Hello,

We sell pool care products to owners of family pools. They ask for a cordless robot that vacuums the pool floor by itself. Please design one for 30,000 pieces a year. It is a middle-priced consumer product, so cost matters, but it must last several seasons in chlorinated water and sun.

It works in water up to 3 m deep (IP68) for 90 minutes on a charge. To share service stock with our other products it uses a 7.4 V pack and draws no more than 20 W. It charges from our 12 V adaptor, which has a 5.5 x 2.1 mm barrel plug.

It should draw in at least 60 litres of water a minute, keep back grit of 0.2 mm and larger, and hold at least 4 litres of debris, which must not fall out when it stops. Floors slope up to 1 in 8, with fittings that stand up to 5 mm high. At a wall it must turn back unaided. The owner should be able to set it to run straight or in a curve to either side, of 4.5 m radius or less, so that it covers the whole floor.

The owner drops it in and it sinks by itself. Afterwards it is lifted out by one hand, with the debris space full of water, and emptied without tools. Dry, it should weigh no more than 6 kg. It must fit a storage box of 520 x 370 x 360 mm inside.

Children will be near it. No finger, a child's included, may reach the pump's rotating parts, and it must not run out of the water.

Processes and suppliers are your choice.

Kind regards

## Design

**What the battery allows**

A 7.4 V pack of 4 Ah holds 29.6 Wh. Over 90 minutes that is 19.7 W for everything. A pump moving 71 l/min should take about 2.3 A, or 17 W, so the pack lasts 4 / 2.3 = 1.7 hours. There is little left for anything else.

The other cases:

- Lifted full: (5.4 + 4.5) kg x 9.8 = 97 N on the handle, and less on swivel and latches. Water above the mesh and in the body's ends adds to this until it has drained.
- At 3 m: 29 kPa on everything dry.
- Slope of 1 in 8: with an estimated 8 N of weight in water, 1 N along the floor.

**Driving and turning back**

| Option | What it needs | Verdict |
|---|---|---|
| Driven wheels | A second motor, another sealed shaft, wall sensing and reversing | Works, but adds cost and leak paths |
| Two opposed nozzles with a valve | Two full-size outlets, an actuator and wall sensing | Same objection |
| One nozzle on a head that turns half round | A plain bearing and a trigger worked by the water | Chosen |

The pump's outflow becomes the drive. 71 l/min is 1.18 kg/s; at 2.7 m/s it pushes with 3.2 N, against the 1 N of the slope.

**Letting the wall trigger the turn**

The nozzle's line passes nearly 30 mm beside the swivel axis, so the jet always tries to turn the head with 3.2 N x 0.029 m = 0.09 N m. A finger on a hinged paddle holds it against one of two acetal stops. While the robot moves, drag lays the paddle back. At a wall the drag ends, two air-filled floats raise the paddle, the finger slips past, and the head turns to the other stop.

The finger sits 114 mm from the axis, so the stop pushes it with up to 0.09 / 0.114 = 0.8 N. Its hollow face sends that force only 2 to 3.4 mm from the paddle's pin, so the small floats can still lift it. I estimate release at 53 degrees of the 65 available.

The head rides on an acetal ring, on a bead inside 33 mm radius. A small bead keeps friction low when suction pulls the head down.

**Keeping it on the floor**

The jet leaves 157 mm up, and the front wheels touch 135 mm ahead of the middle. The robot therefore needs 3.2 x 157 / 135 = 3.7 N of weight in water, or the jet tips it. Without ballast it would have under 3 N. Two steel bars of 30 x 130 x 12 mm add 0.73 kg low down, in dry welded pockets. Holes in the cover let trapped air out.

**Pump and gear**

The impeller is 40 mm across and needs about 44 mN m at 2,460 rpm. Directly on a 6,600 rpm motor, the same rim speed would mean a 15 mm impeller, and even a 15 mm eye would pass the flow at 6.7 m/s. So one spur stage of 17 to 45 teeth stands between them. The motor then gives 16.6 mN m of its rated 21, before gear loss.

The tooth force is 44 / 13.5 = 3.3 N, or about 7 N at the upper of two 695 ball bearings, which can bear over 300 N. A double-lip seal lies below them.

**Debris between the axles**

Four litres in a chamber only 60 mm deep would need 6.7 dm², about 290 x 230 mm, which runs into the axles. I make it 244 x 230 mm with cut corners and about 102 mm deep under the mesh. That is 5.1 litres gross, and about 4.5 after walls and mouth.

The mesh lies above the dirt, so lifting it out opens the whole chamber. A silicone flap shuts the 24 x 168 mm mouth when the pump stops. Meshed drains at both ends empty the water on lifting.

**Wheels and curve**

The wheels are 104 mm across on 10 mm stainless axles, 270 mm apart. Standing full on land, each wheel carries about 25 N. The bending moment is 25 x (142 - 119) = 575 N mm. At the axle's cross hole (40 mm³) that is 14 MPa. Doubled on two wheels, and tripled at the hole's edge, it is 86 MPa; 316 yields at about 200.

A lever under the front grip sets the front axle 4 degrees either way: 270 / tan 4° = 3.9 m radius. Squeegees and middle rollers end 6 mm above the floor.

**One dry space, no wire across the swivel**

Motor, pack and board all sit in the head. At 3 m the water presses dome and sealed floor together with about 270 N, which closes their joint. A 2.5 mm silicone cord is squeezed to 1.9 mm there, and the six screws stand outside it. A magnet works the switch through the wall.

**Materials and processes**

At 30,000 a year moulds pay for almost every plastic piece. They ask for draft (mostly 0.5 to 1 degree), even walls (3.5 mm in base and cover, mostly 2.5 elsewhere) and leaning faces where the halves shut on each other.

| Pieces | Material | Process |
|---|---|---|
| Base, cover, fin blocks, dome, sealed floor, pump housing, handle halves, switch panel, slider, wheels, hub caps and inserts, squeegee holders, hinge plates, ballast lids | ASA, for sun | Injection moulded |
| Latches, axle beam, stops, swivel ring, bottom plate, skid rollers, pump gear | Acetal, for sliding and springing | Injection moulded |
| Filter frame, drain plates | PP | Moulded round steel mesh |
| Flap keeper, paddle, floats | PP | Injection moulded |
| Impeller; motor carrier; pack hood; lens | PP-GF30; PA6-GF30; ABS V0; PC | Injection moulded |
| Tyres, squeegees, port cap | TPE | Moulded, tyres over the wheels |
| Main seal; flaps | Silicone | Moulded; die-cut |
| Pack pad | Foam | Die-cut |
| Axles, pump shaft | Stainless 316 | Turned; shaft also milled and ground |
| Probes, side pin | Stainless 316 | Cold headed |
| Pinion | Brass C360 | Turned and hobbed |
| Ballast | Mild steel S235 | Sawn and zinc plated |
| Control board | FR4 | Board assembly |

**Bought parts and leads**

I buy the 550-size motor, the pack of four 18650 cells, bearings, seals, charging socket, mesh, connectors and stainless screws. All leads plug into the board. Those to the dome are long enough to connect with the dome held beside the head, and a fence keeps their loops off the seal.

**Assembly and service**

The shaft and bearings go into the sealed floor first, then motor, pack, board and dome, followed by a leak test. Impeller, pump housing and paddle follow. The head is trapped in the cover by a plate screwed on from below. Flaps, ballast, axles and wheels go into the base. Two latches join base and cover, so the owner needs no tools. Changing the pack is a workshop job: head off the cover, pump housing off, dome off, then a new leak test.

**Check against the brief**

The controller's program isn't written, and the model that follows doesn't have it. The robot can't be released before that is done and the tests below are passed.

| Target | Verdict |
|---|---|
| 90 minutes | To be tested; 104 by calculation with a new pack. One that has lost 14% falls short, so when to change it has to be worked out |
| 7.4 V, 20 W | 7.4 V met, but whether this pack is the one in your service stock is still to be asked; about 17 W running, to be tested. A free start would take at least about 10 A or 74 W (by its ratings, the motor has at most 2 V / 2.7 A = 0.74 ohm), so the controller must start the motor slowly and always hold the draw to 20 W, or 2.7 A at 7.4 V. The start stays missed until its program is written; whether the pump then starts reliably is to be tested |
| 12 V adaptor, 5.5 x 2.1 mm plug | Socket met; charging to be tested |
| 3 m, IP68 | To be tested |
| 60 l/min | 71 estimated, to be tested |
| Grit of 0.2 mm | Mesh 0.15 mm; the frame's joints to be tested |
| 4 litres, kept in | Volume met, about 4.5; flap to be tested |
| Slope of 1 in 8 | 3.2 N against 1 N; to be tested |
| 5 mm fittings | Clearance met, 6 mm; rolling over them to be tested |
| Turns back at a wall | To be tested |
| Curve of 4.5 m or less | 3.9 m nominal; play in lever and hubs can widen it, to be tested. 4.5 m needs 3.4 degrees, but each hub's bore lets its wheel tilt by up to 1.3, so if the curve comes out too wide, the bores must be tighter and have less draft |
| Covers the whole floor | Not shown: on one setting it runs back along the same curve, unless wall or jet skews it. Its tracks have to be mapped in a pool; if strips stay missed, the axle must shift at each wall |
| Sinks by itself | To be tested |
| Lifted full by one hand | 97 N, and more until all water has drained; handle, swivel and latches to be tested at 4 times the weight measured as the robot leaves the water, and at no less than 4 x 97 = 390 N, since a jerk adds load and the robot could fall on someone |
| Emptied without tools | Met |
| 6 kg | Met, 5.4 kg |
| 520 x 370 x 360 mm | Met, 470 x 330 x 320 |
| Fingers | Met by the distances in ISO 13857, with gaps of 5.7 mm in the outlet and 3.8 mm in the grille, as worked out below; in use the mesh shuts off the inlet too |
| No running out of water | Missed so far: two probes tell water from air, but the controller's program, which must stop the motor when they are dry, is still to be written and tested |
| Cost | Not costed; moulds, parts and assembly have to be priced before release |
| Several seasons | To be tested; chlorine attacks acetal, and sun also PP, so all acetal and PP pieces outside the dry space need grades proven in both, and brushes and shaft seal a proven life in hours |

The weak spots are my own trade-offs:

- While small air pockets remain, the robot may weigh only about 4.5 N in water, little above the 3.7 N it needs. If it weighs less in the tank, it must get more ballast or air holes.
- The turn depends on drag and on low friction at the paddle's pin, so it needs tank tests first.
- One thick vane in the outlet would leave gaps of nearly 12 mm, and a child's finger could enter. Three vanes of 1.4 mm across the 27 mm leave (27 - 3 x 1.4) / 4 = 5.7 mm. The impeller lies over 30 mm behind them, where ISO 13857 asks for 20 mm for children from 3 years up; a smaller child's finger is too short for the 68 mm from the nozzle's end. The flow and thrust that the vanes cost have to be measured.
- With cover and filter off, a child's fingertip could pass a grille with 6 mm gaps to the vanes 11 mm behind, where ISO 13857 asks for 20 mm. Five bars therefore stand 3.8 mm apart, and up to 4 mm it asks for only 2 mm. They leave the water about 11% less room than three bars would, so the flow has to be measured with them.

design.py (build123d, millimetres) builds the pieces and their assembly, and ends with product, the parts list, where each made piece names the folder of its shop programs. Its other words: bodies: what moves as one, the first standing still; joins: how the copies of a body hold; joints: a tree, each at 0 in the pose drawn; after: joints that move first; holds_by: the pair that keeps a setting, or hand, or load; stops: copies that meet at the end of a range; couples: gears, screws, belts and cables; rolls: how it runs on the floor; cables: drawn only; order: each copy with the way it comes from, and how far; show: about six seconds of the product at work; comes_out: pulls right out; along: threaded on before the wire is fixed; limbs: a latch, tab or flap that bends as part of its piece; yearly: how many are made in a year; spec: the ratings, loads, sizes and flows of such a product; turn: leaves its place by turning; drives: what moves each axis. Part 1 of 4:

FILE: design.py
"""Cordless pool floor cleaner: a pump in a swivelling head sucks through the body and pushes it along with its jet."""

import math
from functools import cache

from build123d import *


WALL, SHELL_WALL, WHEEL_WALL = 2.5, 3.5, 3.2
DRAFT, SHUT_OFF = 1.0, 3.2  # the second where the halves of a mould shut on each other
BLEND, SHELL_BLEND, RIB_BLEND = 1.2, 1.7, 0.6  # inside corners: half the wall, and a quarter of it at the roots of ribs and bosses
GAP = 0.3  # between mouldings that don't seat on each other
CUT, KEEP = Mode.SUBTRACT, Mode.INTERSECT
FAR = 300  # beyond every face

# Thread-forming screws, ST2.9 stainless
SCREW_D, SCREW_HEAD_D, SCREW_HEAD_H = 2.9, 5.5, 2.4
PILOT_D, CLEAR_D, BOSS_D, SPOT_D = 2.35, 3.3, 6.4, 6.4
FILLED_PILOT_D = 2.5  # in glass-filled plastic
SHORT_SCREW, LONG_SCREW = 9.5, 13

# Running gear
AXLE_X, WHEEL_R, WHEEL_FACE_Y = 135, 52, 156
AXLE_Z = WHEEL_R
ROD_D, JOURNAL_D, ROD_SHOULDER_Y, ROD_END_Y = 10, 8, 124.7, 144.3
ROD_TAP_D, ROD_TAP_DEPTH, ROD_DRILL_DEPTH, WASHER_T = 4, 11, 15, 1
LOCK_D, LOCK_LENGTH, LOCK_Z = 4, 35, 29
STEER = 4  # degrees each way, as far as the wheel wells allow: a curve of 3.9 m radius

# Seam between base and cover
GIRTH = [(0, 154, 68), (40, 153.5, 68), (72, 149, 83), (105, 141.5, 113), (135, 134, 120), (165, 125, 113), (187, 114.5, 96),
         (206, 99, 68), (217, 79, 73), (221.5, 55, 85), (223, 0, 85)]  # a quarter of it: x, y, z
SEAM_Z, ARCH_R, ARCH_BACK_SLOPE, ARCH_FRONT_SLOPE = 68, 68, 49, 68
NOSE_SEAM_Z, NOSE_SEAM_X, RIM_W = 85, 204, 7.5
NOSE_SEAM = [(100, SEAM_Z - 4), (84, SEAM_Z + 1, 20), (56, NOSE_SEAM_Z, 2)]  # y, z

# Base
FLOOR_Z, KNUCKLE_Z, BASE_LEAN = 11, 44, 1.5
BILGE = [(11, 23, 25), (14, 16.5, 38), (20, 11, 55), (31, 4.5, 67), (KNUCKLE_Z, 0, 80)]  # z, drawn in by, slope of the skin
KEEL = [(152, FLOOR_Z, 120), (240, 40)]  # the floor rises toward the ends: x, z
WELL_Y, WELL_LEAN = 119, 1.5
WELL = [(62, -10), (71, 72, 40), (104, 113.5, 58), (176, 113.5, 62), (214, 20, 30), (218, -10)]  # x, z
GRIP_FOOT, GRIP_ROOF = [(194, 58, 4), (213, 99, 4), (250, 104)], [(198.5, 44, 4), (221, 54, 4), (250, 58)]  # recess in each end, in plan
GRIP_FOOT_Z, GRIP_ROOF_Z = 18, 64
LEVER_WINDOW = [(52, 32, 2), (41, 60.5, 2)]  # y, z
RIB_X, RIB_END_X, TOOTH_END_X, RIB_Z, RIB_T = 200, 219, 212, 56.5, 1.6
CLIP_BAR_X, CLIP_BAR_Y, CLIP_BAR_Z = 235, 28, 71
TRAY = [(122, 76, 14), (50, 115, 14)]  # a quarter of the debris chamber, 4.5 litres up to the mesh
TRAY_Z, TRAY_RIM = 108, 2.5
MOUTH_X, MOUTH_Y, MOUTH_Z = 12, 84, 42
MOUTH_SCREWS, KEEPER_T, KEEPER_COLLAR_D = [(-21, y) for y in (-72, -24, 24, 72)], 2, 5.4
FLAP_T, FLAP_GRIP, PEG_D, PEG_HOLE_D = 1.5, 1.25, 3.2, 3  # the fast edge of the mouth flap is squeezed to FLAP_GRIP
WEEP_AT, WEEP_D = (129, 40), 6  # let the water out of the ends of the body
DRAIN_X, DRAIN_HALF, DRAIN_Y, DRAIN_Z = 103.5, 11, 52, 21  # one in each end of the chamber, whichever hangs low
DRAIN_SCREWS, DRAIN_PEGS = [(DRAIN_X, y) for y in (-60, 60)], [(-7, y) for y in (-44, -22, 0, 22, 44)]
DRAIN_PLATE_T, DRAIN_FLAP_T, DRAIN_GRIP = 2.4, 1, 0.9
DRAIN_WINDOWS, DRAIN_WINDOW = (-37.5, -12.5, 12.5, 37.5), (-3, 8.5, 23)  # y; from x, to x, length
SQUEEGEE_X, SQUEEGEE_FROM, SQUEEGEE_TO, SQUEEGEE_TIP_Z = 58, 22, 107, 6
HOLDER_HALF, HOLDER_Y, HOLDER_Z = 17, 111, 16
HOLDER_SCREWS = [(x, s * y) for x, y in ((-11, 82), (11, 32)) for s in (1, -1)]
SKID_R, SKID_W, SKID_PIN_D = 12.5, 7, 3
END_SKID, MID_SKID = (186, 89, 28), (SQUEEGEE_X, 0, 18.5)
END_PIN_LENGTH, MID_PIN_LENGTH = 24, 18
PIVOT_Z, PIVOT_D = 44.5, 11
BALLAST_X, BALLAST_Z, BALLAST = 163, 25, (30, 130, 12)  # each lies dry, in a pocket under a welded lid
BALLAST_PLAY, BALLAST_RIBS, LID_SPIGOT = 0.6, (-45, 0, 45), 1.5
LID_Z = BALLAST_Z + BALLAST[2] + LID_SPIGOT + GAP

# Latches
LATCH_X, LATCH_T, LATCH_Y = 36.5, 2.2, 154
LATCH_FACE = [(137.5, 14), (149, 26, 25), (LATCH_Y, KNUCKLE_Z, 1), (LATCH_Y, 72.5, 1), (142, 91)]  # y, z
HINGE_Y, HINGE_Z, TRUNNION_D, TRUNNION_X = 135, 21, 4, 43
HINGE_PLATE_Y, HINGE_PLATE_Z, HINGE_SCREWS = 118, 13.2, [(x, 123.5) for x in (-22, 22)]
DIMPLE_D, DIMPLE_Z = 8.8, HINGE_PLATE_Z + SCREW_HEAD_H  # sinks each of those screws
LATCH_SWING, HOOK_LIFT = 33, 4.6
LATCH_PAD, LATCH_BAR = (31, 46, 69, 156.5), (28, 54, 66.5, 165)  # half length, from z, to z, out to y
PAD_FRAME, LATCH_RIB_X = (2, 0.8), 17  # the step round the pad: width, height
LATCH_BACK = [(139.6, 19), (141, 30), (147, KNUCKLE_Z), (147.3, SEAM_Z + 1), (138.8, 89)]  # the free edge of its flanges and webs: y, z
FLANGE_T, WEB_T = 3, 1.3
HOOK_Y, HOOK_Z, BARB, BARB_LENGTH, BARB_BACK = 130, 89, 0.8, 2.8, 30  # the barb's back slopes by so many degrees
HOOK_LEAD = (2.6, 0.9)  # the ramp under the hook's edge, which leads it onto the ridge: length, rise
TONGUE_X, TONGUE_SLIT = 20, (135, 136.1)  # a slit frees each end of the hook's edge as a spring for its barb: root, y
POCKET_Y, POCKET_Z, CATCH_Y = 127, 86, (134.6, 137.4)

# Cover
DECK = [(0, 148, 117, 128, 163), (45, 147.5, 114, 126, 162), (85, 143.5, 101, 124, 155), (123, 135.5, 79, 124, 144), (160, 121, 62, 117, 133),
        (195, 105, 58, 102.5, 124), (232, 86.5, 56, 85, 108)]  # x, crown z, crease y and z, flank y at FLANK_Z
FLANK_Z, DECK_FULLNESS, SEAT_Z = 60, 2.9, 144.5
LIP_OUT, LIP_H, LIP_LEAN = 0.8, 4.4, 6
FENDER_FROM, FENDER_TO = (-4.9, 187.5, 6.3), (7, 50, -9)  # the arch sinks toward the deck along this line
CREASE_R, VALLEY_R = 8, 14
FIN_SEAT = [(122, 46, 4), (160, 46, 60), (199, 35, 5)]
FIN_SEAT_Z, FIN_SLOPE = 131, 23  # at its inner edge
FIN_SCREWS = [(145, y) for y in (-19, 19)]
FIN_BOSS_Z = 118
CLIP_POCKET, CLIP_POCKET_Z = [(203, 17, 2), (221, 7, 2)], 90
STOP_FROM, STOP_TO, STOP_HALF, STOP_SEAT_Z, STOP_SLOPE = 86, 116, 9, 138.5, 22
STOP_SCREWS = [(91.5, 129.3), (105.5, 125.5)]  # y, and the z of its boss
SWIVEL_R, SWIVEL_Z = 33, 132
BLEED_Y, BLEED_D = 42, 4  # two holes under the head let the air out of the chamber as the robot sinks
AIR_HOLE_AT, AIR_HOLE_D = (131, 33), 8  # two under each fin block let the air out of the body's ends, by way of the scoop's windows

# Filter; its heights count from the middle of the mesh
FILTER_T, MESH_Z, MESH_T, FILTER_TOP, FILTER_BARS = 2.5, 116.4, 0.2, 1.6, (-54, 0, 54)
FILTER_SEAT, FILTER_FOOT, FILTER_LEAD, FILTER_BORE = TRAY_Z - MESH_Z, -15.4, 3, 6.9  # both spigots taper by FILTER_LEAD; the frame's inside, from the chamber's plan
BAR_T, BAR_FOOT, BAR_TOP = 2.6, -5, [(106, FILTER_TOP), (62, 8)]  # suction presses the mesh against the bars, and these against posts in the cover

# Fin blocks
FIN_PITCH, FIN_T = 37, 3
FIN = [(123, 130), (128, 186.5, 4), (166, 190.5, 28), (200, 141), (200, 139)]  # x, z
SHELF = [(122, 134), (207, 143.5)]  # its upper face: x, z
SHELF_PLAN = [(122, 46, 4), (160, 46, 60), (207, 40, 7)]
SHELF_R, SCOOP_X, SCOOP_R = 1.2, 154, 4
GUSSET_Y, GUSSET = 17.5, [(200, 141), (200, 138.5), (167.5, 130.5), (166, 121.5), (186, 105.5)]
SCOOP_WINDOWS, SCOOP_WINDOW = (-33, 0, 33), (9, 122.5, 126)  # y; width, from z, to z

# Head stops
POST = [(117, 126), (121.5, 149, 10), (119, 156, 2.5), (111.5, 156, 1), (110.5, 140, 7), (96, 139.5), (96, 136)]  # y, z
POST_T = 8.2
POST_RELIEF = [(4.2, 155.45), (0.5, 153.4), (0.5, 149.5), (4.2, 149.3)]  # leaves a beak on the side that the finger meets: x, z
POST_GUSSET_Y, POST_GUSSET = 114, [(-3, 152), (-8.7, 131), (-8.7, 128.5), (-3, 128.5)]  # x, z

# Wheels; z is 0 in the outer face
RIM_R, BARREL_R, RIM_T, DISH_Z, SECTOR_Z, WHEEL_W = 44, 47, 2.2, -7.5, -4.5, 28
LUG = [(34, 4.2, 2), (47, 10.5)]  # one of three keys of the tyre: along, across
SPOKE_FROM, SPOKE_TO, SPOKE_T = (6.6, 0.5), (25.6, 34.5), 2.2
CAP_R, MOAT_R, HUB_Z, HUB_END_Z, HUB_D = 17, 21.5, -12, -31, 13.5
RIM_BLEND, CAP_KEY = (2, 0.9), (1.3, 15.8)  # radii at the rim's root and edge; the key that clocks the cap: half width, in to y
CAP_SCREW_Y, CAP_SCREW_Z, CAP_SCREW_D, CAP_SCREW = 9.5, -9, 2.2, 6.5
BADGE_GATE = (0, -4)  # on the insert's back, over a pit in the cap
BADGE, BADGE_BORDER, BADGE_T = [(0, -10.6, 0.4), (4.9, -0.8, 0.4), (-4.9, -0.8, 0.4)], 1.8, 2
WHEEL_RIBS = (30, 150, 210, 270, 330)
TREAD_GROOVES, GROOVE_W, GROOVE_DEPTH, GROOVE_LENGTH, TREAD_CROWN = 24, 4.2, 2.4, 12, 1.2

BEAM_Y, BEAM_R = 34, 7.5
LEVER_Z, LEVER_T, LEVER_ROOT_X, LEVER_BEND = 51, 2, 148, 4.5
APRON = [(203, LEVER_Z, 29), (202, 33.5, 46)]  # x, z, half width
PRONG_X, PRONG_L, PRONG_T, PRONG_Z = 204.5, 8, 2.6, 60
DETENT = round((PRONG_X - AXLE_X) * math.radians(STEER), 1)

# Head, from the bottom up
BAND_Z, BAND_R, BAND_FOOT_R, SPLIT_Z = 146, 70.5, 66.5, 159
HEAD_R, JOINT_Z, SHOULDER_Z, SHOULDER_LEAN, REVEAL = 72.5, 171, 184, 5, 0.8
DECK_Z = 165  # underside of the sealed floor
TAIL, TAIL_LEAN, BEAK = [(-40, 45), (-89, 26, 6)], 3, [(55, 26.5), (77.8, 15.6, 5)]
BAND_NOTCHES, DOME_NOTCHES, NOTCH_W = (-60, 0, 60), (-45, 45), 4.4  # drains, at these angles
BAND_SCREW_R, BAND_SCREW_AT, BAND_SCREW_Z, BAND_POCKET_D = 62, (45, 135, 225, 315), 155, 9
VENT = (1, 14, 161.5, 164.6)  # y and z of a slot each side of the nose
VOLUTE = [(-26, -9.5, 3), (-26.5, 31, 26.5), (36, 31, 32), (36, -49.5, 36), (-100, -21), (-100, 7.3)]  # its nozzle misses the axis by 29
VOLUTE_T, EYE_R = 1.8, 14
GUARD_AT, GUARD_TURN, GUARD, GUARD_T, GUARD_ENDS = (-62, -15.2), -12, (-7.1, 0, 7.1), 1.4, (-10, 8)  # vanes less than 6 apart keep fingers out of the nozzle
COLLAR_R, COLLAR_Z, COLLAR_SCREW_R, COLLAR_SCREW_AT = 30, 131.6, 25, (45, 135, 225, 315)
COLLAR_BLEND = 0.9  # lies within the chamfer of the swivel ring
RING_R, THRUST_R, PLATE_R, FUNNEL_R = 38, 33, 38, 16.5  # the head rides on a bead inside THRUST_R, where suction costs it least torque
GRILLE, GRILLE_T, GRILLE_Z = (-10.2, -5.1, 0, 5.1, 10.2), 1.3, 138  # bars less than 4 apart keep fingers out of the impeller's eye
TOWER = [(JOINT_Z, -54, 75.5, 43), (215, -52.3, 66.5, 41.7), (260, -50.3, 54, 39.2), (312, -47.8, 36, 35)]  # z, back x, nose x, flank y at x = 0
TOWER_TAPER, TOWER_BACK_R, TOWER_NOSE_R = 0.38, 30, 4
CROWN = [(-58, 305.5, 19, 1), (-29, 302.5, 20, 1), (-6, 296.5, 19, 1.1), (16, 286.5, 17, 1.3), (32, 276, 15.5, 1.7), (47, 263.5, 14, 2.4), (62, 247.5, 12, 3.4), (80, 225, 10, 4.8)]  # x, z, half width, fall of its bevel
FACET_AT, FACET_NORMAL, CROWN_R = (-23, 47, 250), (0.07, 1, 0.49), 3.5
HUMP = [(78, -20, 19, 196), (60, -25, 29, 207.5), (34, -30, 42, 217), (24, -31, 46.5, 218.5)]  # y, from x, to x, top z
HUMP_BLEND, BRIM_R = 4, 1
HUMP_SLOT = (2.8, 67, 186)  # half width, in to y, down to z
DOME_SCREWS = [(54, 33), (-32.5, 55), (-63, 9)]  # and their images, but for the first one's boss
DOME_BOSS_Z = 189
CORD_D, GLAND_Z, TONGUE_Z = 2.5, 167.6, 169.5  # the seal's cord, the floor of its groove and the dome's tongue
FENCE, FENCE_TOP = (3.9, 5.3), [(66, 187), (69.5, 175), (75, 175)]  # a wall inside the seal stiffens its groove and keeps the leads off it: drawn in by; x, z
PORT_AT, PORT_TILT, PORT_D, PORT_HOLE_D, PORT_LENGTH = (59.1, 0, 243), 16, 8, 8.1, 12
PORT_FLANGE, PORT_BORE, PORT_PITCH, PORT_THREAD = (13.5, 2), 6.2, 0.75, 9  # a panel socket with a thread M8 x 0.75
PORT_CORD, PORT_GLAND, PORT_NUT = 1.5, (12, 1.15), (13, 4)
PORT_CAP_T, CAP_SQUEEZE, CAP_TAB = 1.5, 0.18, (8, 12.5, 2.2)  # the tab's width, reach and rise
TETHER_X, TETHER_Z, TETHER_W, TETHER_T, TETHER_EYE_D = 20, 285.3, 3.5, 1.2, 6.4
TETHER = [(TETHER_X, TETHER_Z), (25.5, TETHER_Z, 3), (33, 277, 25), (57.1, 258, 6), (61.2, 243.6)]  # its underside: x, z
PROBES, PROBE_Z, PROBE_D, PROBE_LENGTH, PROBE_HEAD = [(5, -6), (5, 6)], 292.8, 3, 15, (6.5, 1.2)
PROBE_FOOT_Z, PROBE_THREAD, PROBE_SLOT, PROBE_CORD, PROBE_GLAND = 282.8, 7, (0.8, 0.6), 1.5, (5.4, 2)
LUG_T, LUG_X, LUG_LENGTH = 0.5, 5.6, 7  # the ring terminal under each probe's nut
HANDLE_OUTSIDE = [(-38, 304), (-58, 305.3), (-78, 303.5), (-98, 298), (-118, 289.5), (-136, 278.5), (-149, 267), (-156, 254), (-154.5, 242),
                  (-145, 228), (-129, 212), (-110, 197), (-90, 182.5), (-66, 166), (-38, 148)]  # x, z
HANDLE_INSIDE = [(-38, 284), (-59, 286.5), (-75, 284.5), (-91, 279.5), (-108, 271), (-122, 262), (-130, 254.5), (-133, 248), (-132, 241.5),
                 (-126.5, 234), (-116, 225), (-102, 217), (-85, 213.5), (-65, 216.5), (-38, 228)]
HANDLE_LAYERS = [(0, 0, 0), (11, 0.3, 2), (15.8, 2, 42), (18, 6, 84)]  # y, drawn in by, slope of the skin
HANDLE_PEGS = [(-113, 280), (-123, 219)]
HANDLE_FOOT_SCREW, HANDLE_TOP_SCREW, HANDLE_SEAT_Z = (-74, 12.5), (-60, 10.5), 303.5
PANEL_PLAN, PANEL_SIDE, PANEL_T = [(-83, 16.5, 11), (-12, 21.5, 9)], [(-92, 297.5), (-68, 312, 45), (-28, 312, 35), (-5, 293.5)], 2
PANEL_SCREW, PANEL_SEAT_Z = (-33, 11.5), 303.5
KNOB_X, KNOB_D, KNOB_Z, SWITCH_TRAVEL = -45, 5, 319, 10
RAIL_Z, SLIDER_Z, BRAKE_Z, BRAKE_CORD = 305.5, 307.3, 309, 2
SLIDER_X, SLIDER_HALF = (-58.3, -38.3), 5.9  # its plate runs between rails on the dome and guides under the panel
LEG_X, LEG_HALF, LEG_Z, LEG_PLAY, MAGNET = -42, 3.2, 273.6, 0.6, (4, 3)  # the leg hangs clear of its well
LENS_X, LENS_D, LENS_Z, LENS_SEAT_Z = -20, 3.5, 272, 300

# Paddle, on a level axis at the split of the head
PADDLE_TILT, PADDLE_SWING = 34, 65
KNUCKLE_D, KNUCKLE_FROM, KNUCKLE_TO = 23.4, -67, -82
FLARE_D, FLARE_Y, FLARE_ANGLE = 26, -76, 36  # floor and band swell toward the knuckle
PADDLE_HUB_D, PADDLE_END_Y, BLADE_T = 19, -110, 2.7
BLADE = [(-8, -108), (-14, -108), (-19, -120, 4), (-87, -120, 14), (-87, -77, 16), (-22, -77, 5), (-14, -85), (-8, -85)]
BLADE_RIBS, BLADE_RIB_PITCH = 14, 4.4
FINGER, FINGER_LENGTH = [(-3, 2), (-0.9, -6.9), (-3.8, -8.3), (-8, -4.6), (-8.2, 4)], 8  # x, z, as the paddle lies back
# The finger's face is hollow, so that the stop's force passes only 2 to 3.4 mm from the pin: just enough to overcome its own friction.
CATCH_AT, CATCH_R = (3.6, -1), 8.2
KEY_HALF, KEY_LENGTH = 30, 5  # degrees and mm of the two keys that limit the swing
SPARS, SPAR = (-88, -96.5, -105), [(-5, 0), (-5, -7.5), (-14, -8), (-70, -1.2), (-70, 0)]  # under the blade: y; x, z
FLOATS, FLOAT = [(-47, -92), (-71, -92)], (20, 14.5, 5)
PIN_D, PIN_HEAD, PIN_BOSS_D = 4, (7, 2), 11.6
PIN_SEAT, PIN_GROOVE_D, PIN_GROOVES = 12, 3.6, (3, 5.5, 8)  # depth in the knuckle; rings, from its tip

# Pump drive
MODULE, PINION_TEETH, GEAR_TEETH, BACKLASH = 0.6, 17, 45, 0.08
MOTOR_X = MODULE * (PINION_TEETH + GEAR_TEETH) / 2 + 0.15  # opened up for the scatter of three mouldings
SEAL, BEARING = (6, 16, 5), (5, 13, 4)  # radial shaft seal; 695
BEARING_Z = (171, 179)
SHAFT_Z, SHAFT_THREAD, SHAFT_PITCH, SHAFT_FLAT = (147.3, 194.5), 3, 0.5, 2
IMPELLER_R, IMPELLER_Z, IMPELLER_HUB_Z, VANE_Z, VANES = 20, 164.2, 153, 149.4, 5  # 71 litres a minute at 2460 rpm and 44 mN m; the jet pushes with 3.2 N
STEP_Z, STEP_WASHER = IMPELLER_HUB_Z - 0.1, (3.2, 7, 0.5)  # the nut clamps its washer on the shaft's step, and leaves the impeller end play
VANE_R, VANE_CENTRE, VANE_ARC = 12.8, 8.3, (-140, -53)  # a vane is one arc, which leaves at 21 degrees to the rim
GEAR_Z, TEETH_Z, PINION_Z, PINION_BORE, PINION_LEAD = (183, 192), (186, 191), (184.5, 192), 3.15, 0.3
CLIP_GROOVE, CLIP_Z = (4, 0.75), GEAR_Z[1] + 0.25  # DIN 6799; it leaves the shaft end play
CARRIER_Z, CARRIER_POST_Z = 195.5, 177
CARRIER_PLAN = [(-48.5, 12, 4), (-40, 37.2, 8), (4, 37.2, 6), (50, 16, 6)]
CARRIER_SCREWS = [(-22, -29), (-22, 29), (44, 0)]
FLOOR_RIBS = (0, 65, 127, 180, 233, 295)  # bear the water's pressure on the sealed floor
MOTOR_Z, MOTOR_D, MOTOR_LENGTH, MOTOR_PILOT, MOTOR_SHAFT_D, MOTOR_HOLES = CARRIER_Z + WALL, 36, 57, 13, 3.175, 25  # size 550
PACK_X, PACK, PAD_T = -21, (37, 68, 37), 3  # 2S2P 18650
HOOD_Y, HOOD_Z, HOOD_SCREWS = 24, 258, [(-45.3, 0), (3.8, -20), (3.8, 20)]
BOARD_X, BOARD, BOARD_CORNER, BOARD_Z, BOARD_SCREWS = -18, (54, 48, 1.6), 4, 266, [(-8, -20), (-38.5, 19.5), (-4, 20)]

# JST sockets on the board: place, turn, poles, pitch, length beyond the poles, width, height, height with the plug
SOCKETS = {"Pack": ((-16.5, -17.5), 0, 3, 3.96, 5.8, 9.7, 9.7, 16.5), "Motor": ((-1, -17.5), 0, 2, 3.96, 5.8, 9.7, 9.7, 16.5),
           "Port": ((22, 17), 90, 2, 2.5, 4.9, 5.8, 7, 9.8), "Probe": ((9.5, 10), 90, 2, 2, 3.9, 4.5, 6, 8)}
POLE_HOLE_D = {3.96: 1.7, 2.5: 1, 2: 0.75}
TERMINAL_Y, TERMINAL_H, JACK_PIN_Y, JACK_PIN_LENGTH = 13.5, 6, 1.8, 2.5


def tan(degrees):
    return math.tan(math.radians(degrees))


def polar(radius, degrees):
    return radius * math.cos(math.radians(degrees)), radius * math.sin(math.radians(degrees))


def spot(u, v, level, axis):
    """A point of a sketch that lies square to the axis: (y, z) for x, (x, z) for y, (x, y) for z."""
    return Vector({"x": (level, u, v), "y": (u, level, v), "z": (u, v, level)}[axis])


def mirrored(half):
    """Corners (u, v, radius) of one side, and their images across v = 0."""
    return [*half, *((u, -v, *r) for u, v, *r in reversed(half) if v)]


def flanked(half):
    """Corners of one side, and their images across u = 0."""
    return [*half, *((-u, v, *r) for u, v, *r in reversed(half) if u)]


def oblong(u0, u1, v0, v1, radius=0):
    return [(u0, v0, radius), (u1, v0, radius), (u1, v1, radius), (u0, v1, radius)]


def contour(corners, level=0, axis="z", grow=0):
    """A closed outline through corners (u, v, radius), moved outward by grow."""
    points = [Vector(c[0], c[1]) for c in corners]
    hand = math.copysign(1, sum(a.cross(b).Z for a, b in zip(points, points[1:] + points[:1])))
    bends = []
    for k, (p, corner) in enumerate(zip(points, corners)):
        come, go = (p - points[k - 1]).normalized(), (points[(k + 1) % len(points)] - p).normalized()
        p = p + Vector(come.Y + go.Y, -come.X - go.X) * (hand * grow / (1 + come.dot(go)))
        if len(corner) > 2 and corner[2]:
            radius = max(corner[2] + grow * math.copysign(1, hand * come.cross(go).Z), 0.2)
            half = math.acos(come.dot(go)) / 2
            leg = radius * math.tan(half)
            bend = [p - come * leg, p + (go - come).normalized() * (radius / math.cos(half) - radius), p + go * leg]
        else:
            bend = [p]
        bends.append([spot(q.X, q.Y, level, axis) for q in bend])
    edges = []
    for bend, following in zip(bends, bends[1:] + bends[:1]):
        edges += [Edge.make_three_point_arc(*bend)] if len(bend) > 1 else []
        edges.append(Edge.make_line(bend[-1], following[0]))
    return Wire(edges)


def prism(corners, start, end, draft=0, axis="z", grow=0):
    """The outline drawn from start to end along the axis; it narrows by the draft on the way."""
    first = contour(corners, start, axis, grow)
    if not draft:
        return Solid.extrude(Face(first), spot(0, 0, end - start, axis))
    last = contour(corners, end, axis, grow - tan(draft) * abs(end - start))
    faces = Solid.make_loft([first, last], ruled=True).faces()
    flats = [Face(Wire.make_polygon([e @ 0 for e in f.outer_wire().order_edges()])) if f.geom_type == GeomType.BSPLINE and all(abs(e.length - (e @ 1 - e @ 0).length) < 1e-6 for e in f.edges()) else f for f in faces]
    return Solid(Shell(flats))


def peg(at, d, start, end, draft=0, axis="z"):
    """A round boss or hole, d across at start."""
    plane = Plane(spot(*at, start, axis), z_dir=spot(0, 0, end - start, axis))
    length = abs(end - start)
    return Solid.make_cone(d / 2, d / 2 - tan(draft) * length, length, plane) if draft else Solid.make_cylinder(d / 2, length, plane)


def pilot(at, mouth, end):
    """The hole for a thread-forming screw."""
    return peg(at, PILOT_D, mouth, end, 0.55)


def turned(profile):
    """The outline (radius, z, corner radius) revolved about z."""
    return Solid.revolve(Face(contour(profile, 0, "y")), 360, Axis.Z)


def roots(part, *solids):
    """The edges of the part that lie on the skins of all these solids."""
    edges = part.edges()
    for solid in solids:
        box, skin = solid.bounding_box(optimal=False), Compound(solid.shells())
        near = [e for e in edges if all(low - 0.01 < v < high + 0.01 for low, v, high in zip(box.min, e @ 0.5, box.max))]
        edges = [e for e in near if all(skin.distance_to(e @ t) < 0.002 for t in (0.5, 0.1, 0.9))]
    return edges


def at_level(edges, z):
    return [e for e in edges if all(abs((e @ t).Z - z) < 0.002 for t in (0, 0.4, 0.7, 1))]


def dished(hollow, z, radius=BLEND):
    """The hollow with a blend round its floor or roof at z."""
    hollow = hollow.solid()
    return hollow.fillet(radius, at_level(hollow.edges(), z))


def footed(wall, z, radius=BLEND, hanging=False):
    """The wall, rib or boss that stands on the level z, or hangs from it, with a blend round its root; its sole sinks into what carries it."""
    box, deep = wall.bounding_box(), 0.5 if hanging else -0.5
    wall = wall & slab(z, z - 2 * FAR * deep)
    with BuildPart() as part:
        add([wall, prism(oblong(box.min.X - 5, box.max.X + 5, box.min.Y - 5, box.max.Y + 5), z, z + deep)])
        fillet(at_level(roots(part, wall), z), radius)
        add([Solid.extrude(face, (0, 0, deep)) for face in part.faces().filter_by(Plane.XY) if abs(face.center().Z - z) < 0.002], mode=CUT)
    return part.part


def slab(z0, z1):
    return prism(oblong(-FAR, FAR, -FAR, FAR), z0, z1)


def both_sides(*solids):
    return [*solids, *(s.mirror(Plane.XZ) for s in solids)]


def both_ends(*solids):
    return [*solids, *(s.mirror(Plane.YZ) for s in solids)]


def quadrant():
    return prism(oblong(0, FAR, 0, FAR), -FAR, FAR)


def whole(quarter):
    """The quarter, and its images across both middle planes."""
    with BuildPart() as part:
        add(quarter)
        mirror(about=Plane.XZ)
        mirror(about=Plane.YZ)
    return part.part


def around(solid, angles):
    return [solid.rotate(Axis.Z, a) for a in angles]


def girth(z, lean, grow, drawn_in=0):
    """The body's plan at height z: its wall passes through the seam and leans out by lean degrees."""
    rows = mirrored(GIRTH)
    steps = [Vector(*b[:2]) - Vector(*a[:2]) for a, b in zip(rows, rows[1:])]
    ways = [Vector(1, 0), *((a.normalized() + b.normalized()).normalized() for a, b in zip(steps, steps[1:])), Vector(-1, 0)]
    points = [Vector(x * (1 - drawn_in / GIRTH[-1][0]), y * (1 - drawn_in / GIRTH[0][1]), z) + Vector(-way.Y, way.X) * (grow + tan(lean) * (z - seam))
              for (x, y, seam), way in zip(rows, ways)]
    run = [sum(s.length for s in steps[:k]) for k in range(len(rows))]
    front = Edge.make_spline(points, [ways[0], ways[-1]], parameters=run, scale=False)
    return Wire([front, front.rotate(Axis.Z, 180)])


def arch():
    """The seam over one wheel, seen from the side."""
    back, front, top = ARCH_BACK_SLOPE, ARCH_FRONT_SLOPE, AXLE_Z + ARCH_R
    x0, x1 = AXLE_X - ARCH_R * tan(back / 2), AXLE_X + ARCH_R * tan(front / 2)
    rise = (x1 - x0) / (1 / tan(back) + 1 / tan(front))
    return [(x0 - (top - SEAM_Z) / tan(back), SEAM_Z, 22), (x0 + rise / tan(back), top + rise, ARCH_R), (x1 + (top - SEAM_Z) / tan(front), SEAM_Z, 5)]


@cache
def under_seam(grow=0):
    with BuildPart() as region:
        add(prism(flanked([*arch(), (FAR, SEAM_Z), (FAR, -FAR)]), -FAR, FAR, axis="y", grow=grow))
        add(both_ends(prism(flanked([(100, 0), *NOSE_SEAM]), NOSE_SEAM_X, FAR, axis="x", grow=grow)))
    return region.part


def over_seam(grow=0):
    """All that lies above the seam, outside the debris chamber."""
    return slab(0, 2 * SEAT_Z).cut(under_seam(grow), prism(tray_plan(), 0, 2 * SEAT_Z, grow=3))


def inboard():
    """The body's plan without its rim and the walls of the latch bays."""
    half = LATCH_X + 2 * SHELL_WALL
    return Solid.extrude(Face(girth(0, 0, -RIM_W)), (0, 0, 2 * SEAT_Z)).cut(*both_sides(prism(oblong(-half, half, LATCH_BACK[0][0], FAR), 0, 2 * SEAT_Z)))


def latch_bay(depth):
    """Room for a latch in the body's side, depth further in than the latch's back."""
    (y0, _), (y1, z1) = LATCH_BACK[0], LATCH_BACK[-1]
    profile = [(y0 - 2.4, 0), *LATCH_BACK[1:], (y1 + 40, z1), (y1 + 40, 0)]
    half = LATCH_X + GAP + depth
    taper = prism(flanked([(half + 1.2, -10), (half, SEAM_Z), (half + 1.2, 2 * SEAM_Z)]), 0, FAR, axis="y")
    return (prism(profile, -FAR, FAR, axis="x", grow=0.6 + depth) & taper).solid()


def skid_house(at, depth):
    x, y, z = at
    r, half = SKID_R + 1 + depth, SKID_W / 2 + 0.5 + depth
    side = prism([(x - r - 1, 0), (x - r, z + r, r - 0.5), (x + r, z + r, r - 0.5), (x + r + 1, 0)], y - 20, y + 20, axis="y")
    return (side & prism(oblong(x - 30, x + 30, y - half, y + half), z + r + 1, 0, -0.6)).solid()


def channel_plan():
    return oblong(SQUEEGEE_X - HOLDER_HALF, SQUEEGEE_X + HOLDER_HALF, -HOLDER_Y, HOLDER_Y, 14)


@cache
def base_quarter(depth=0):
    """A quarter of the base as a solid, depth under its skin; the small hollows of its underside have a thinner wall."""
    thin = depth * WALL / SHELL_WALL
    through = (thin == 0) - 0.5 * (0 < thin < WALL)
    knuckle = girth(KNUCKLE_Z, BASE_LEAN, -depth)
    bilge = [girth(z + polar(depth, slope)[0], BASE_LEAN, -polar(depth, slope)[1], drawn) for z, drawn, slope in BILGE[:-1]]
    (x0, z0, r), (x1, z1) = KEEL
    hinge = oblong(-TRUNNION_X - 0.5, TRUNNION_X + 0.5, HINGE_Y - TRUNNION_D / 2 - 0.15, HINGE_Y + TRUNNION_D / 2 + 0.15)
    floor, step = FLOOR_Z + depth, HINGE_PLATE_Z + thin
    blended = lambda hollow, z, radius=BLEND: footed(hollow, z, radius) if depth == SHELL_WALL else hollow  # where its wall stands on a floor of the room
    with BuildPart() as form:
        add(Solid.make_loft([*bilge, knuckle]))
        add(Solid.make_loft([knuckle, girth(AXLE_Z + ARCH_R + 5 + depth, BASE_LEAN, -depth)], ruled=True))
        add(prism(flanked([(x0, z0 + 0.001, r), (x1, z1), (x1, FAR)]), -FAR, FAR, axis="y", grow=-depth) & quadrant(), mode=KEEP)
        # wheel well
        wall = prism([(WELL_Y - 0.5, -20), (WELL_Y - 0.5 + 150 * tan(WELL_LEAN), 130), (FAR, 130), (FAR, -20)], 0, FAR, axis="x", grow=depth)
        well = (prism(WELL, 0, FAR, axis="y", grow=depth) & wall).solid()
        well, hull = well.fillet(SHELL_BLEND + depth, well.faces().sort_by(Axis.Y)[0].edges().sort_by(Axis.Z)[1:]), form.part
        add(blended(well, floor, SHELL_BLEND), mode=CUT)
        # grip in the end, latch bay in the side
        grip = [contour(mirrored(GRIP_FOOT), GRIP_FOOT_Z, grow=depth), contour(mirrored(GRIP_ROOF), GRIP_ROOF_Z + depth, grow=depth)]
        grip = Solid.make_loft(grip, ruled=True)
        add([grip if depth else dished(grip, GRIP_ROOF_Z), latch_bay(depth)], mode=CUT)
        if depth == SHELL_WALL:  # blends where the walls of well and grip meet the hull
            fillet([e for e in roots(form.part, hull, well) if e.center().X < AXLE_X and e.center().Z > floor + 2 * SHELL_BLEND], SHELL_BLEND)
            fillet([e for e in roots(form.part, hull, grip) if e.center().Y > 1], SHELL_BLEND)
        # underside: hinge slot, squeegee channel, mouth, drain, axle post and skid houses
        add(prism(oblong(-TRUNNION_X - 2, TRUNNION_X + 2, HINGE_PLATE_Y, 160, 2), step, 0, -DRAFT, grow=GAP + thin), mode=CUT)
        add(blended(prism(hinge, HINGE_Z + TRUNNION_D / 2 + thin, FLOOR_Z, -0.6, grow=thin), step), mode=CUT)
        recess = prism(oblong(-LATCH_X - 1, LATCH_X + 1, HINGE_Y - 4, 160, BLEND), HINGE_Z + 9 + thin, FLOOR_Z, -DRAFT, grow=thin)
        add(blended(dished(recess, HINGE_Z + 9 + thin, 1 + thin), step), mode=CUT)
        add([peg(HINGE_SCREWS[1], DIMPLE_D + 0.4 + 1.4 * thin, DIMPLE_Z + thin, FLOOR_Z, -DRAFT),
             prism(channel_plan(), HOLDER_Z + thin, 0, -DRAFT, grow=GAP + thin),
             blended(prism(oblong(-MOUTH_X, MOUTH_X, -MOUTH_Y, MOUTH_Y, 4), MOUTH_Z + through, 0, -3, grow=thin), floor, SHELL_BLEND),
             prism(oblong(DRAIN_X - DRAIN_HALF, DRAIN_X + DRAIN_HALF, -DRAIN_Y, DRAIN_Y, 2), DRAIN_Z + through, 0, -DRAFT, grow=thin),
             blended(peg((AXLE_X, 0), PIVOT_D - 2 * WALL + 2 * thin, LOCK_Z - 0.5 + thin, 0, -4), floor)], mode=CUT)
        keel = Location((x0, 0, z0), (0, -math.degrees(math.atan2(z1 - z0, x1 - x0)), 0))
        add([keel * blended(keel.inverse() * skid_house(END_SKID, thin), depth), blended(skid_house(MID_SKID, thin), HOLDER_Z + thin)], mode=CUT)
        half = MID_PIN_LENGTH / 2 + GAP
        cradle = oblong(SQUEEGEE_X - SKID_PIN_D / 2 - 0.05, SQUEEGEE_X + SKID_PIN_D / 2 + 0.05, -half, half)
        add(prism(cradle, MID_SKID[2] + SKID_PIN_D / 2 + thin, 0, -0.6, grow=thin), mode=CUT)
    return form.part


def tray_plan():
    return mirrored(flanked(TRAY))


def tray_wall(start, end, thickness=TRAY_RIM):
    """A wall round the debris chamber, thickness at its free edge, start."""
    return prism(tray_plan(), start, end, -0.55) - prism(tray_plan(), start, end, 0.55, grow=-thickness)


def axle_holes():
    """A bearing hole for the rear axle and a slot for the front one, in the wall of each wheel well."""
    half, r = WELL_Y * tan(STEER) + ROD_D / 2 + 0.5, ROD_D / 2 + 0.1
    slot = prism(oblong(AXLE_X - half, AXLE_X + half, AXLE_Z - r, AXLE_Z + r, r - 0.5), WELL_Y - 4, WELL_Y + 4, axis="y")
    return [slot, peg((-AXLE_X, AXLE_Z), 2 * r, WELL_Y - 4, WELL_Y + 4, axis="y")]


def skid_pin_holes():
    # The pins are driven in from outside, where their holes show
    x, y, z = END_SKID
    return both_ends(peg((x, z), SKID_PIN_D - 0.05, y - SKID_W / 2 - 0.7 - WALL - 0.5, WELL_Y, axis="y"))


def lever_window():
    return prism(flanked(LEVER_WINDOW), GRIP_FOOT[0][0] - 4, RIB_X - 0.5, -DRAFT, axis="x")


def drain_ledge():
    """The plate clamps the drain flap's fast edge on it."""
    return oblong(DRAIN_X - DRAIN_HALF - 1, DRAIN_X + DRAIN_PEGS[0][0] + 2.2, -DRAIN_Y - 1, DRAIN_Y + 1)


def base_screws():
    """Those of one quarter: x, y, the face that the screw enters, and the end of its hole."""
    holder = [(SQUEEGEE_X + x, y, HOLDER_Z, HOLDER_Z + 8.5) for x, y in HOLDER_SCREWS if y > 0]
    return [*holder, (*HINGE_SCREWS[1], DIMPLE_Z, DIMPLE_Z + 8.5)]


def ballast_plan(x=0):
    """The pocket round a bar."""
    half, reach = BALLAST[0] / 2 + BALLAST_PLAY, BALLAST[1] / 2 + BALLAST_PLAY
    return oblong(x - half, x + half, -reach, reach, 1.2)


def make_base():
    pocket = ballast_plan(BALLAST_X)
    inner, floor = FLOOR_Z + WALL - 0.5, FLOOR_Z + SHELL_WALL
    tray, shell = tray_wall(TRAY_Z, inner), base_quarter(SHELL_WALL)
    outside, inside = prism(pocket, LID_Z, inner, -0.6, grow=WALL), prism(pocket, LID_Z, inner, 0.6)
    rests = [prism(oblong(pocket[0][0] - 1, pocket[1][0] + 1, y - 1, y + 1), BALLAST_Z, inner, -DRAFT) for y in BALLAST_RIBS]
    with BuildPart() as room:
        add(shell - (outside - inside))
        for skin, radius in ((outside, BLEND), (inside, 0.8)):
            fillet([e for e in roots(room.part, skin, shell) if e.center().Y > 1], radius)
        bare = room.part
        add(rests, mode=CUT)
        fillet([e for rest in rests[1:] for e in roots(room.part, rest, bare) if e.bounding_box().size.Y < 0.5 and e.center().Y > 0.5], RIB_BLEND)
        # the chamber's wall stands on the floor, on the squeegee's channel and on the step over the hinge plate
        add(footed(tray, floor, SHELL_BLEND), mode=CUT)
        add(footed(tray, HOLDER_Z + WALL, SHELL_BLEND) & prism(channel_plan(), 0, TRAY_Z / 2, grow=WALL + 0.15), mode=CUT)
        add(footed(tray, HINGE_PLATE_Z + WALL, SHELL_BLEND) & prism(oblong(-1, TRUNNION_X, HINGE_PLATE_Y - 4, FAR), 0, TRAY_Z / 2), mode=CUT)
        bosses = [peg((x, y), BOSS_D - 0.6, end + 1.8, inner, -DRAFT) for x, y, _, end in base_screws()]
        add([*(footed(boss, HOLDER_Z + WALL, RIB_BLEND) for boss in bosses[:-1]), bosses[-1]], mode=CUT)
        add(peg(DRAIN_SCREWS[1], BOSS_D - 0.6, DRAIN_Z, inner, -DRAFT), mode=CUT)
    with BuildPart() as clip_bar:
        add(prism(oblong(GIRTH[-1][0] - 8, CLIP_BAR_X, -CLIP_BAR_Y, CLIP_BAR_Y, 2.5), NOSE_SEAM_Z + 1, CLIP_BAR_Z, DRAFT))
        fillet(clip_bar.faces().sort_by(Axis.Z)[0].edges(), 1.5)
    with BuildPart() as quarter:
        add(base_quarter())
        add(clip_bar.part & quadrant())
        fillet([e for e in at_level(roots(quarter.part, clip_bar.part), CLIP_BAR_Z) if e.center().X < GIRTH[-1][0] and e.center().Y > 1], BLEND)
        add(over_seam(), mode=CUT)
        add(room.part, mode=CUT)
        trough = prism(oblong(GIRTH[-1][0] + 0.3, CLIP_BAR_X - WALL, WALL - CLIP_BAR_Y, CLIP_BAR_Y - WALL, 1), NOSE_SEAM_Z + 1, CLIP_BAR_Z + WALL, DRAFT)
        add(dished(trough, CLIP_BAR_Z + WALL, RIB_BLEND), mode=CUT)
        add([*skid_pin_holes(), *(pilot((x, y), face - 1, end) for x, y, face, end in base_screws())], mode=CUT)
        add([pilot(DRAIN_SCREWS[1], DRAIN_Z, FLOOR_Z + 2), peg(WEEP_AT, WEEP_D, FLOOR_Z - 1, FLOOR_Z + SHELL_WALL + 1, -DRAFT)], mode=CUT)
        add(prism(drain_ledge(), DRAIN_Z - DRAIN_GRIP, DRAIN_Z - DRAIN_GRIP - 2) & quadrant())
    with BuildPart() as posts:
        # The rear post is a saddle, which bears the axle while its pin is driven in.
        add(peg((AXLE_X, 0), PIVOT_D - 1.4, PIVOT_Z, LOCK_Z, -DRAFT))
        add(peg((-AXLE_X, 0), PIVOT_D - 1.4, AXLE_Z - ROD_D / 4, LOCK_Z, -DRAFT) - peg((-AXLE_X, AXLE_Z), ROD_D + 0.2, -ROD_D, ROD_D, axis="y"))
        for x, y in MOUTH_SCREWS:
            add([footed(peg((x, y), BOSS_D - 0.6, MOUTH_Z, inner, -0.6), floor, RIB_BLEND), prism(oblong(x, -MOUTH_X - 2, y - 0.6, y + 0.6), MOUTH_Z, inner, -0.6)])
    # ribs under the front grip, and the teeth between them that hold the axle's setting
    ribs = []
    for k in range(-4, 5):
        y, end = k * DETENT, TOOTH_END_X if k % 2 else RIB_END_X
        side = prism([(RIB_X, GRIP_ROOF_Z + 0.5), (RIB_X + 0.2, RIB_Z), (TOOTH_END_X - 3, RIB_Z), (end, GRIP_ROOF_Z + 0.5)], y - 2, y + 2, axis="y")
        ribs.append((side & prism(oblong(0, FAR, y - RIB_T / 2, y + RIB_T / 2), RIB_Z - 1, GRIP_ROOF_Z + 1, -3.3)).solid())
    keeper_holes = [hole for p in MOUTH_SCREWS for hole in (pilot(p, MOUTH_Z, MOUTH_Z - 8), peg(p, 3.4, FLOOR_Z, MOUTH_Z - 10, 0.55))]
    with BuildPart() as base:
        add(whole(quarter.part))
        add([*ribs, *posts.solids()])
        add([lever_window(), *both_sides(*axle_holes()), *keeper_holes, *both_ends(peg((AXLE_X, 0), LOCK_D + 0.2, AXLE_Z, LOCK_Z - 1))], mode=CUT)
    return base.part


def deck_section(x, crown, crease_y, crease_z, flank_y, fall, depth):
    """The cover's cross-section at x; fall is the slope of the deck along x."""
    flank = (crease_z - FLANK_Z) / (flank_y - crease_y)
    edge = DECK_FULLNESS * (crown - crease_z) / crease_y
    sink, shift = depth * math.hypot(1, fall, edge / 2), depth * math.hypot(1, fall, flank)
    y = crease_y - (shift - sink) / (flank - edge)
    top = [Vector(x, t * y, crown - sink - (crown - crease_z) * abs(t * y / crease_y) ** DECK_FULLNESS) for t in (-1, -0.75, -0.4, 0, 0.4, 0.75, 1)]
    foot = [Vector(x, s * (flank_y - shift / flank), FLANK_Z) for s in (1, -1)]
    return Wire([Edge.make_spline(top, parameters=[0, 0.25, 0.6, 1, 1.4, 1.75, 2]), Edge.make_line(top[-1], foot[0]), Edge.make_line(*foot), Edge.make_line(foot[1], top[0])])


def fin_seat_z(x):
    return FIN_SEAT_Z - (x - FIN_SEAT[0][0]) * tan(FIN_SLOPE)


def over_fin_seat(grow=0):
    return prism([(100, fin_seat_z(100)), (230, fin_seat_z(230)), (230, FAR), (100, FAR)], -FAR, FAR, axis="y", grow=grow)


def stop_seat_z(y):
    return STOP_SEAT_Z - (y - STOP_FROM) * tan(STOP_SLOPE)


@cache
def cover_quarter(depth=0):
    """A quarter of the cover as a solid, depth under its skin."""
    rows = [*((-x, *rest) for x, *rest in DECK[:0:-1]), *DECK]
    near = [(rows[max(k - 1, 0)], rows[min(k + 1, len(rows) - 1)]) for k in range(len(rows))]
    (x0, _, _), apex, (x1, _, _) = arch()
    drop = 40
    fender = contour([(x0 - drop / tan(ARCH_BACK_SLOPE), SEAM_Z - drop), apex, (x1 + drop / tan(ARCH_FRONT_SLOPE), SEAM_Z - drop)], 0, "y", LIP_H - depth)
    fender = Solid.extrude(Face(fender).translate(FENDER_FROM), Vector(FENDER_TO) - Vector(FENDER_FROM))
    stop_seat = prism([(70, stop_seat_z(70)), (130, stop_seat_z(130)), (130, FAR), (70, FAR)], -FAR, FAR, axis="x", grow=depth)
    half = LATCH_X + GAP + 0.4
    with BuildPart() as form:
        add(Solid.make_loft([deck_section(*row, (b[1] - a[1]) / (b[0] - a[0]), depth) for row, (a, b) in zip(rows, near)]))
        fillet([e for e in form.edges() if e.length > DECK[-1][0] * 1.7 and e.center().Z > SEAM_Z], CREASE_R - depth)
        add(fender)
        fillet([e for e in form.edges().filter_by(GeomType.BSPLINE) if e.center().Z > FLANK_Z + 2 and fender.shell().distance_to(e @ 0.5) < 0.01], VALLEY_R + depth)
        add(quadrant(), mode=KEEP)
        add(Solid.make_loft([girth(z, -LIP_LEAN, LIP_OUT - depth) for z in (FLANK_Z + 4 - depth, SEAT_Z - depth)], ruled=True), mode=KEEP)
        # latch pocket, and the seats of fin block and stop
        add(dished(prism(oblong(-half, half, POCKET_Y, 170, 4), POCKET_Z - depth, SEAT_Z, -2, grow=depth), POCKET_Z - depth, BLEND + depth), mode=CUT)
        add(latch_bay(depth), mode=CUT)
        add(prism(mirrored(FIN_SEAT), 90, SEAT_Z, -DRAFT, grow=depth) & over_fin_seat(depth), mode=CUT)
        add(prism(oblong(-STOP_HALF, STOP_HALF, STOP_FROM, STOP_TO + 5), 120, SEAT_Z, -DRAFT, grow=GAP + depth) & stop_seat, mode=CUT)
        add(dished(prism(mirrored(CLIP_POCKET), CLIP_POCKET_Z - depth, 110, -8, grow=depth - 1), CLIP_POCKET_Z - depth, 0.9), mode=CUT)
    return form.part

def make_cover():
    sockets = [(FIN_SCREWS[1], FIN_BOSS_Z), *(((0, y), z) for y, z in STOP_SCREWS)]
    tray, shell, ceiling = tray_wall(TRAY_Z + FILTER_T, SEAT_Z), cover_quarter(SHELL_WALL), SEAT_Z - SHELL_WALL
    with BuildPart() as post:
        for u, v in ((5, 0.9), (0.9, 5)):
            add(footed(prism(oblong(FILTER_BARS[-1] - u, FILTER_BARS[-1] + u, -v, v), MESH_Z + BAR_TOP[-1][1] + GAP, SEAT_Z, -0.6), ceiling, RIB_BLEND, hanging=True))
    with BuildPart() as room:
        add(shell - tray)
        fillet([e for e in roots(room.part, tray, shell) if e.center().X > STOP_HALF + 5 and e.center().Y > 1], BLEND)
        # the blend under the latch pocket, against the wall of the bay
        (y0, z0), (y1, z1) = LATCH_BACK[-2:]
        _, y, z = min(at_level(roots(room.part, latch_bay(SHELL_WALL)), POCKET_Z - SHELL_WALL), key=lambda e: e.center().X).center()
        foot = y + 2 * (y0 - y1) / (z1 - z0)
        add(prism([(y - 2, z + 1), (y - 2, z), (y, z, SHELL_BLEND), (foot, z - 2), (foot + 1, z + 1)], -1, LATCH_X - 1, axis="x"), mode=CUT)
        add([footed(peg((0, 0), 2 * (SWIVEL_R + WALL), SWIVEL_Z, SEAT_Z, -DRAFT), ceiling, hanging=True), *around(post.part, (0, 90))], mode=CUT)
        add([peg(p, BOSS_D + 4.4, z - WALL, SEAT_Z, -DRAFT) for p, z in sockets], mode=CUT)
    with BuildPart() as cover:
        add(cover_quarter())
        add(under_seam(GAP) - inboard(), mode=CUT)
        add(room.part, mode=CUT)
        add([peg((0, 0), 2 * SWIVEL_R, SWIVEL_Z - 1, SEAT_Z + 1, -0.55), peg((0, BLEED_Y), BLEED_D, SEAT_Z + 1, SWIVEL_Z, -DRAFT)], mode=CUT)
        add(peg(AIR_HOLE_AT, AIR_HOLE_D, FIN_BOSS_Z, FIN_SEAT_Z, -DRAFT), mode=CUT)
        add([hole for p, z in sockets for hole in (peg(p, BOSS_D + 0.4, z, SEAT_Z, -DRAFT), peg(p, CLEAR_D, z - WALL, z))], mode=CUT)
        # the ridge that the latch hooks over
        add(prism(oblong(-LATCH_X, LATCH_X, *CATCH_Y), POCKET_Z - 0.5, HOOK_Z, 3) & quadrant())
        mirror(about=Plane.XZ)
        mirror(about=Plane.YZ)
    return cover.part


def shelf_z(x):
    (x0, z0), (x1, z1) = SHELF
    return z0 + (x - x0) * (z1 - z0) / (x1 - x0)


def scoop(grow=0):
    """The hollow under a fin block's shelf, which turns the oncoming water into downforce."""
    under, over = (lambda x: shelf_z(x) - FIN_T), (lambda x: fin_seat_z(x) + WALL + 0.3)
    profile = [(SCOOP_X, under(SCOOP_X), SCOOP_R), (SCOOP_X, over(SCOOP_X), SCOOP_R), (225, over(225)), (225, under(225))]
    return prism(profile, -60, 60, axis="y", grow=grow)


def scoop_windows():
    width, z0, z1 = SCOOP_WINDOW
    return [prism(oblong(y - width / 2, y + width / 2, z0, z1), SCOOP_X - 3, SCOOP_X + 5, -DRAFT, axis="x") for y in SCOOP_WINDOWS]


def fin_section(y):
    """The section of the fin at y with the blends at its root, drawn along the shelf; beside the shelf's edge there is room for a small one only."""
    (x0, z0), (x1, z1) = SHELF
    high, sides = 58, []
    for s in (-1, 1):
        root, radius = y + s * (FIN_T / 2 - 0.08), RIB_BLEND if s * y > 0 else BLEND
        sole = root + s * (radius + 0.1)
        sides += [(root - s * high * tan(0.55), z0 + high), (root, z0 - 0.05, radius), (sole, z0 - 0.05), (sole, z0 - 1)][::-s]
    return Solid.extrude(Face(contour(sides, x0, "x")), (x1 - x0, 0, z1 - z0))


def make_fin_block():
    x0, x1, (back, half, _) = SHELF[0][0] - 5, SHELF[1][0] + 5, FIN_SEAT[0]
    under_shelf = prism([(x0, shelf_z(x0)), (x1, shelf_z(x1)), (x1, 50), (x0, 50)], -60, 60, axis="y")
    with BuildPart() as room:
        add(prism(oblong(back, SCOOP_X + 1, -half, half, 5), 95, 145, DRAFT, grow=-WALL - GAP))
        add(under_shelf.translate((0, 0, -WALL)), mode=KEEP)
        fillet(room.faces().sort_by(Axis.Z)[-1].edges(), BLEND)
    body, shelf = ((plan & under_shelf).solid() for plan in (prism(mirrored(FIN_SEAT), 95, 145, 0.6, grow=-0.1), prism(mirrored(SHELF_PLAN), 120, 146, 0.6, grow=-0.5)))
    body, shelf = (solid.fillet(SHELF_R, solid.faces().sort_by(Axis.Z)[-1].edges()) for solid in (body, shelf))
    with BuildPart() as block:
        add([body, shelf - under_shelf.translate((0, 0, -FIN_T))])
        add(over_fin_seat(), mode=KEEP)
        add([room.part, scoop(), *scoop_windows()], mode=CUT)
        for y in (-FIN_PITCH, 0, FIN_PITCH):
            add(fin_section(y) & prism(FIN, y - 3, y + 3, axis="y"))
        for y in (-GUSSET_Y, GUSSET_Y):
            web = prism([*GUSSET, (SCOOP_X - 1, 118), (SCOOP_X - 1, 136)], y - 3, y + 3, axis="y") & scoop(1)
            gusset = web & prism(oblong(y - 1.4, y + 1.4, 0, FAR), SCOOP_X - 2, 205, 0.55, axis="x")
            add(gusset)
            fillet([e for e in roots(block.part, gusset, scoop()) if e.bounding_box().size.Y < 1], RIB_BLEND)
        bosses = [peg(p, BOSS_D - 0.4, FIN_BOSS_Z, shelf_z(p[0]) - 1.5, -0.6) for p in FIN_SCREWS]
        add(bosses)
        fillet([e for boss in bosses for e in roots(block.part, boss, room.part)], RIB_BLEND)
        add([pilot(p, FIN_BOSS_Z, shelf_z(p[0]) - WALL) for p in FIN_SCREWS], mode=CUT)
    return block.part


def make_head_stop():
    over = lambda y: stop_seat_z(y) + 2.8
    foot = [(STOP_FROM, stop_seat_z(STOP_FROM)), (STOP_TO, stop_seat_z(STOP_TO)), (STOP_TO, over(STOP_TO)), (STOP_FROM, over(STOP_FROM))]
    hollow = [(114.6, over(114.6) + 0.1), (119.5, 149, 4), (118.3, 153, 1), (113.3, 153, 0.8), (112.4, 138.2, 4), (97.6, 138, 0.3), (97.6, over(97.6) + 0.1)]
    with BuildPart() as stop:
        add(both_ends(prism(foot, 0, STOP_HALF, 0.6, axis="x"), prism([(POST[0][0] - 1, 127.5), *POST[1:]], 0, POST_T / 2, DRAFT, axis="x")))
        add(prism(POST_GUSSET, POST_GUSSET_Y - 2, POST_GUSSET_Y + 2, axis="y") & prism(oblong(POST_GUSSET_Y - 1.2, POST_GUSSET_Y + 1.2, 0, FAR), -3, -STOP_HALF, DRAFT, axis="x"))
        add(prism(hollow, -1.1, POST_T / 2 + 0.1, -DRAFT, axis="x"), mode=CUT)
        add(prism(POST_RELIEF, POST[-2][0], FINGER_LENGTH - PADDLE_END_Y + 0.8, axis="y"), mode=CUT)
        add([peg((0, y), BOSS_D - 0.6, z, min(z + 9.3, 137.8)) for y, z in STOP_SCREWS])
        add([pilot((0, y), z, z + 8) for y, z in STOP_SCREWS], mode=CUT)
    return stop.part


def latch_side(grow=0):
    """All that lies inside the latch's face."""
    (y0, z0), (y1, z1) = LATCH_FACE[0], LATCH_FACE[-1]
    bends = [(y, z, max(radius, 1 - grow)) for y, z, radius in LATCH_FACE[1:-1]]
    return prism([(y0 - 9.2, z0 - 9.6), *bends, (y1 - 6, z1 + 9.25), (100, z1 + 9.25), (100, z0 - 9.6)], -FAR, FAR, axis="x", grow=grow)
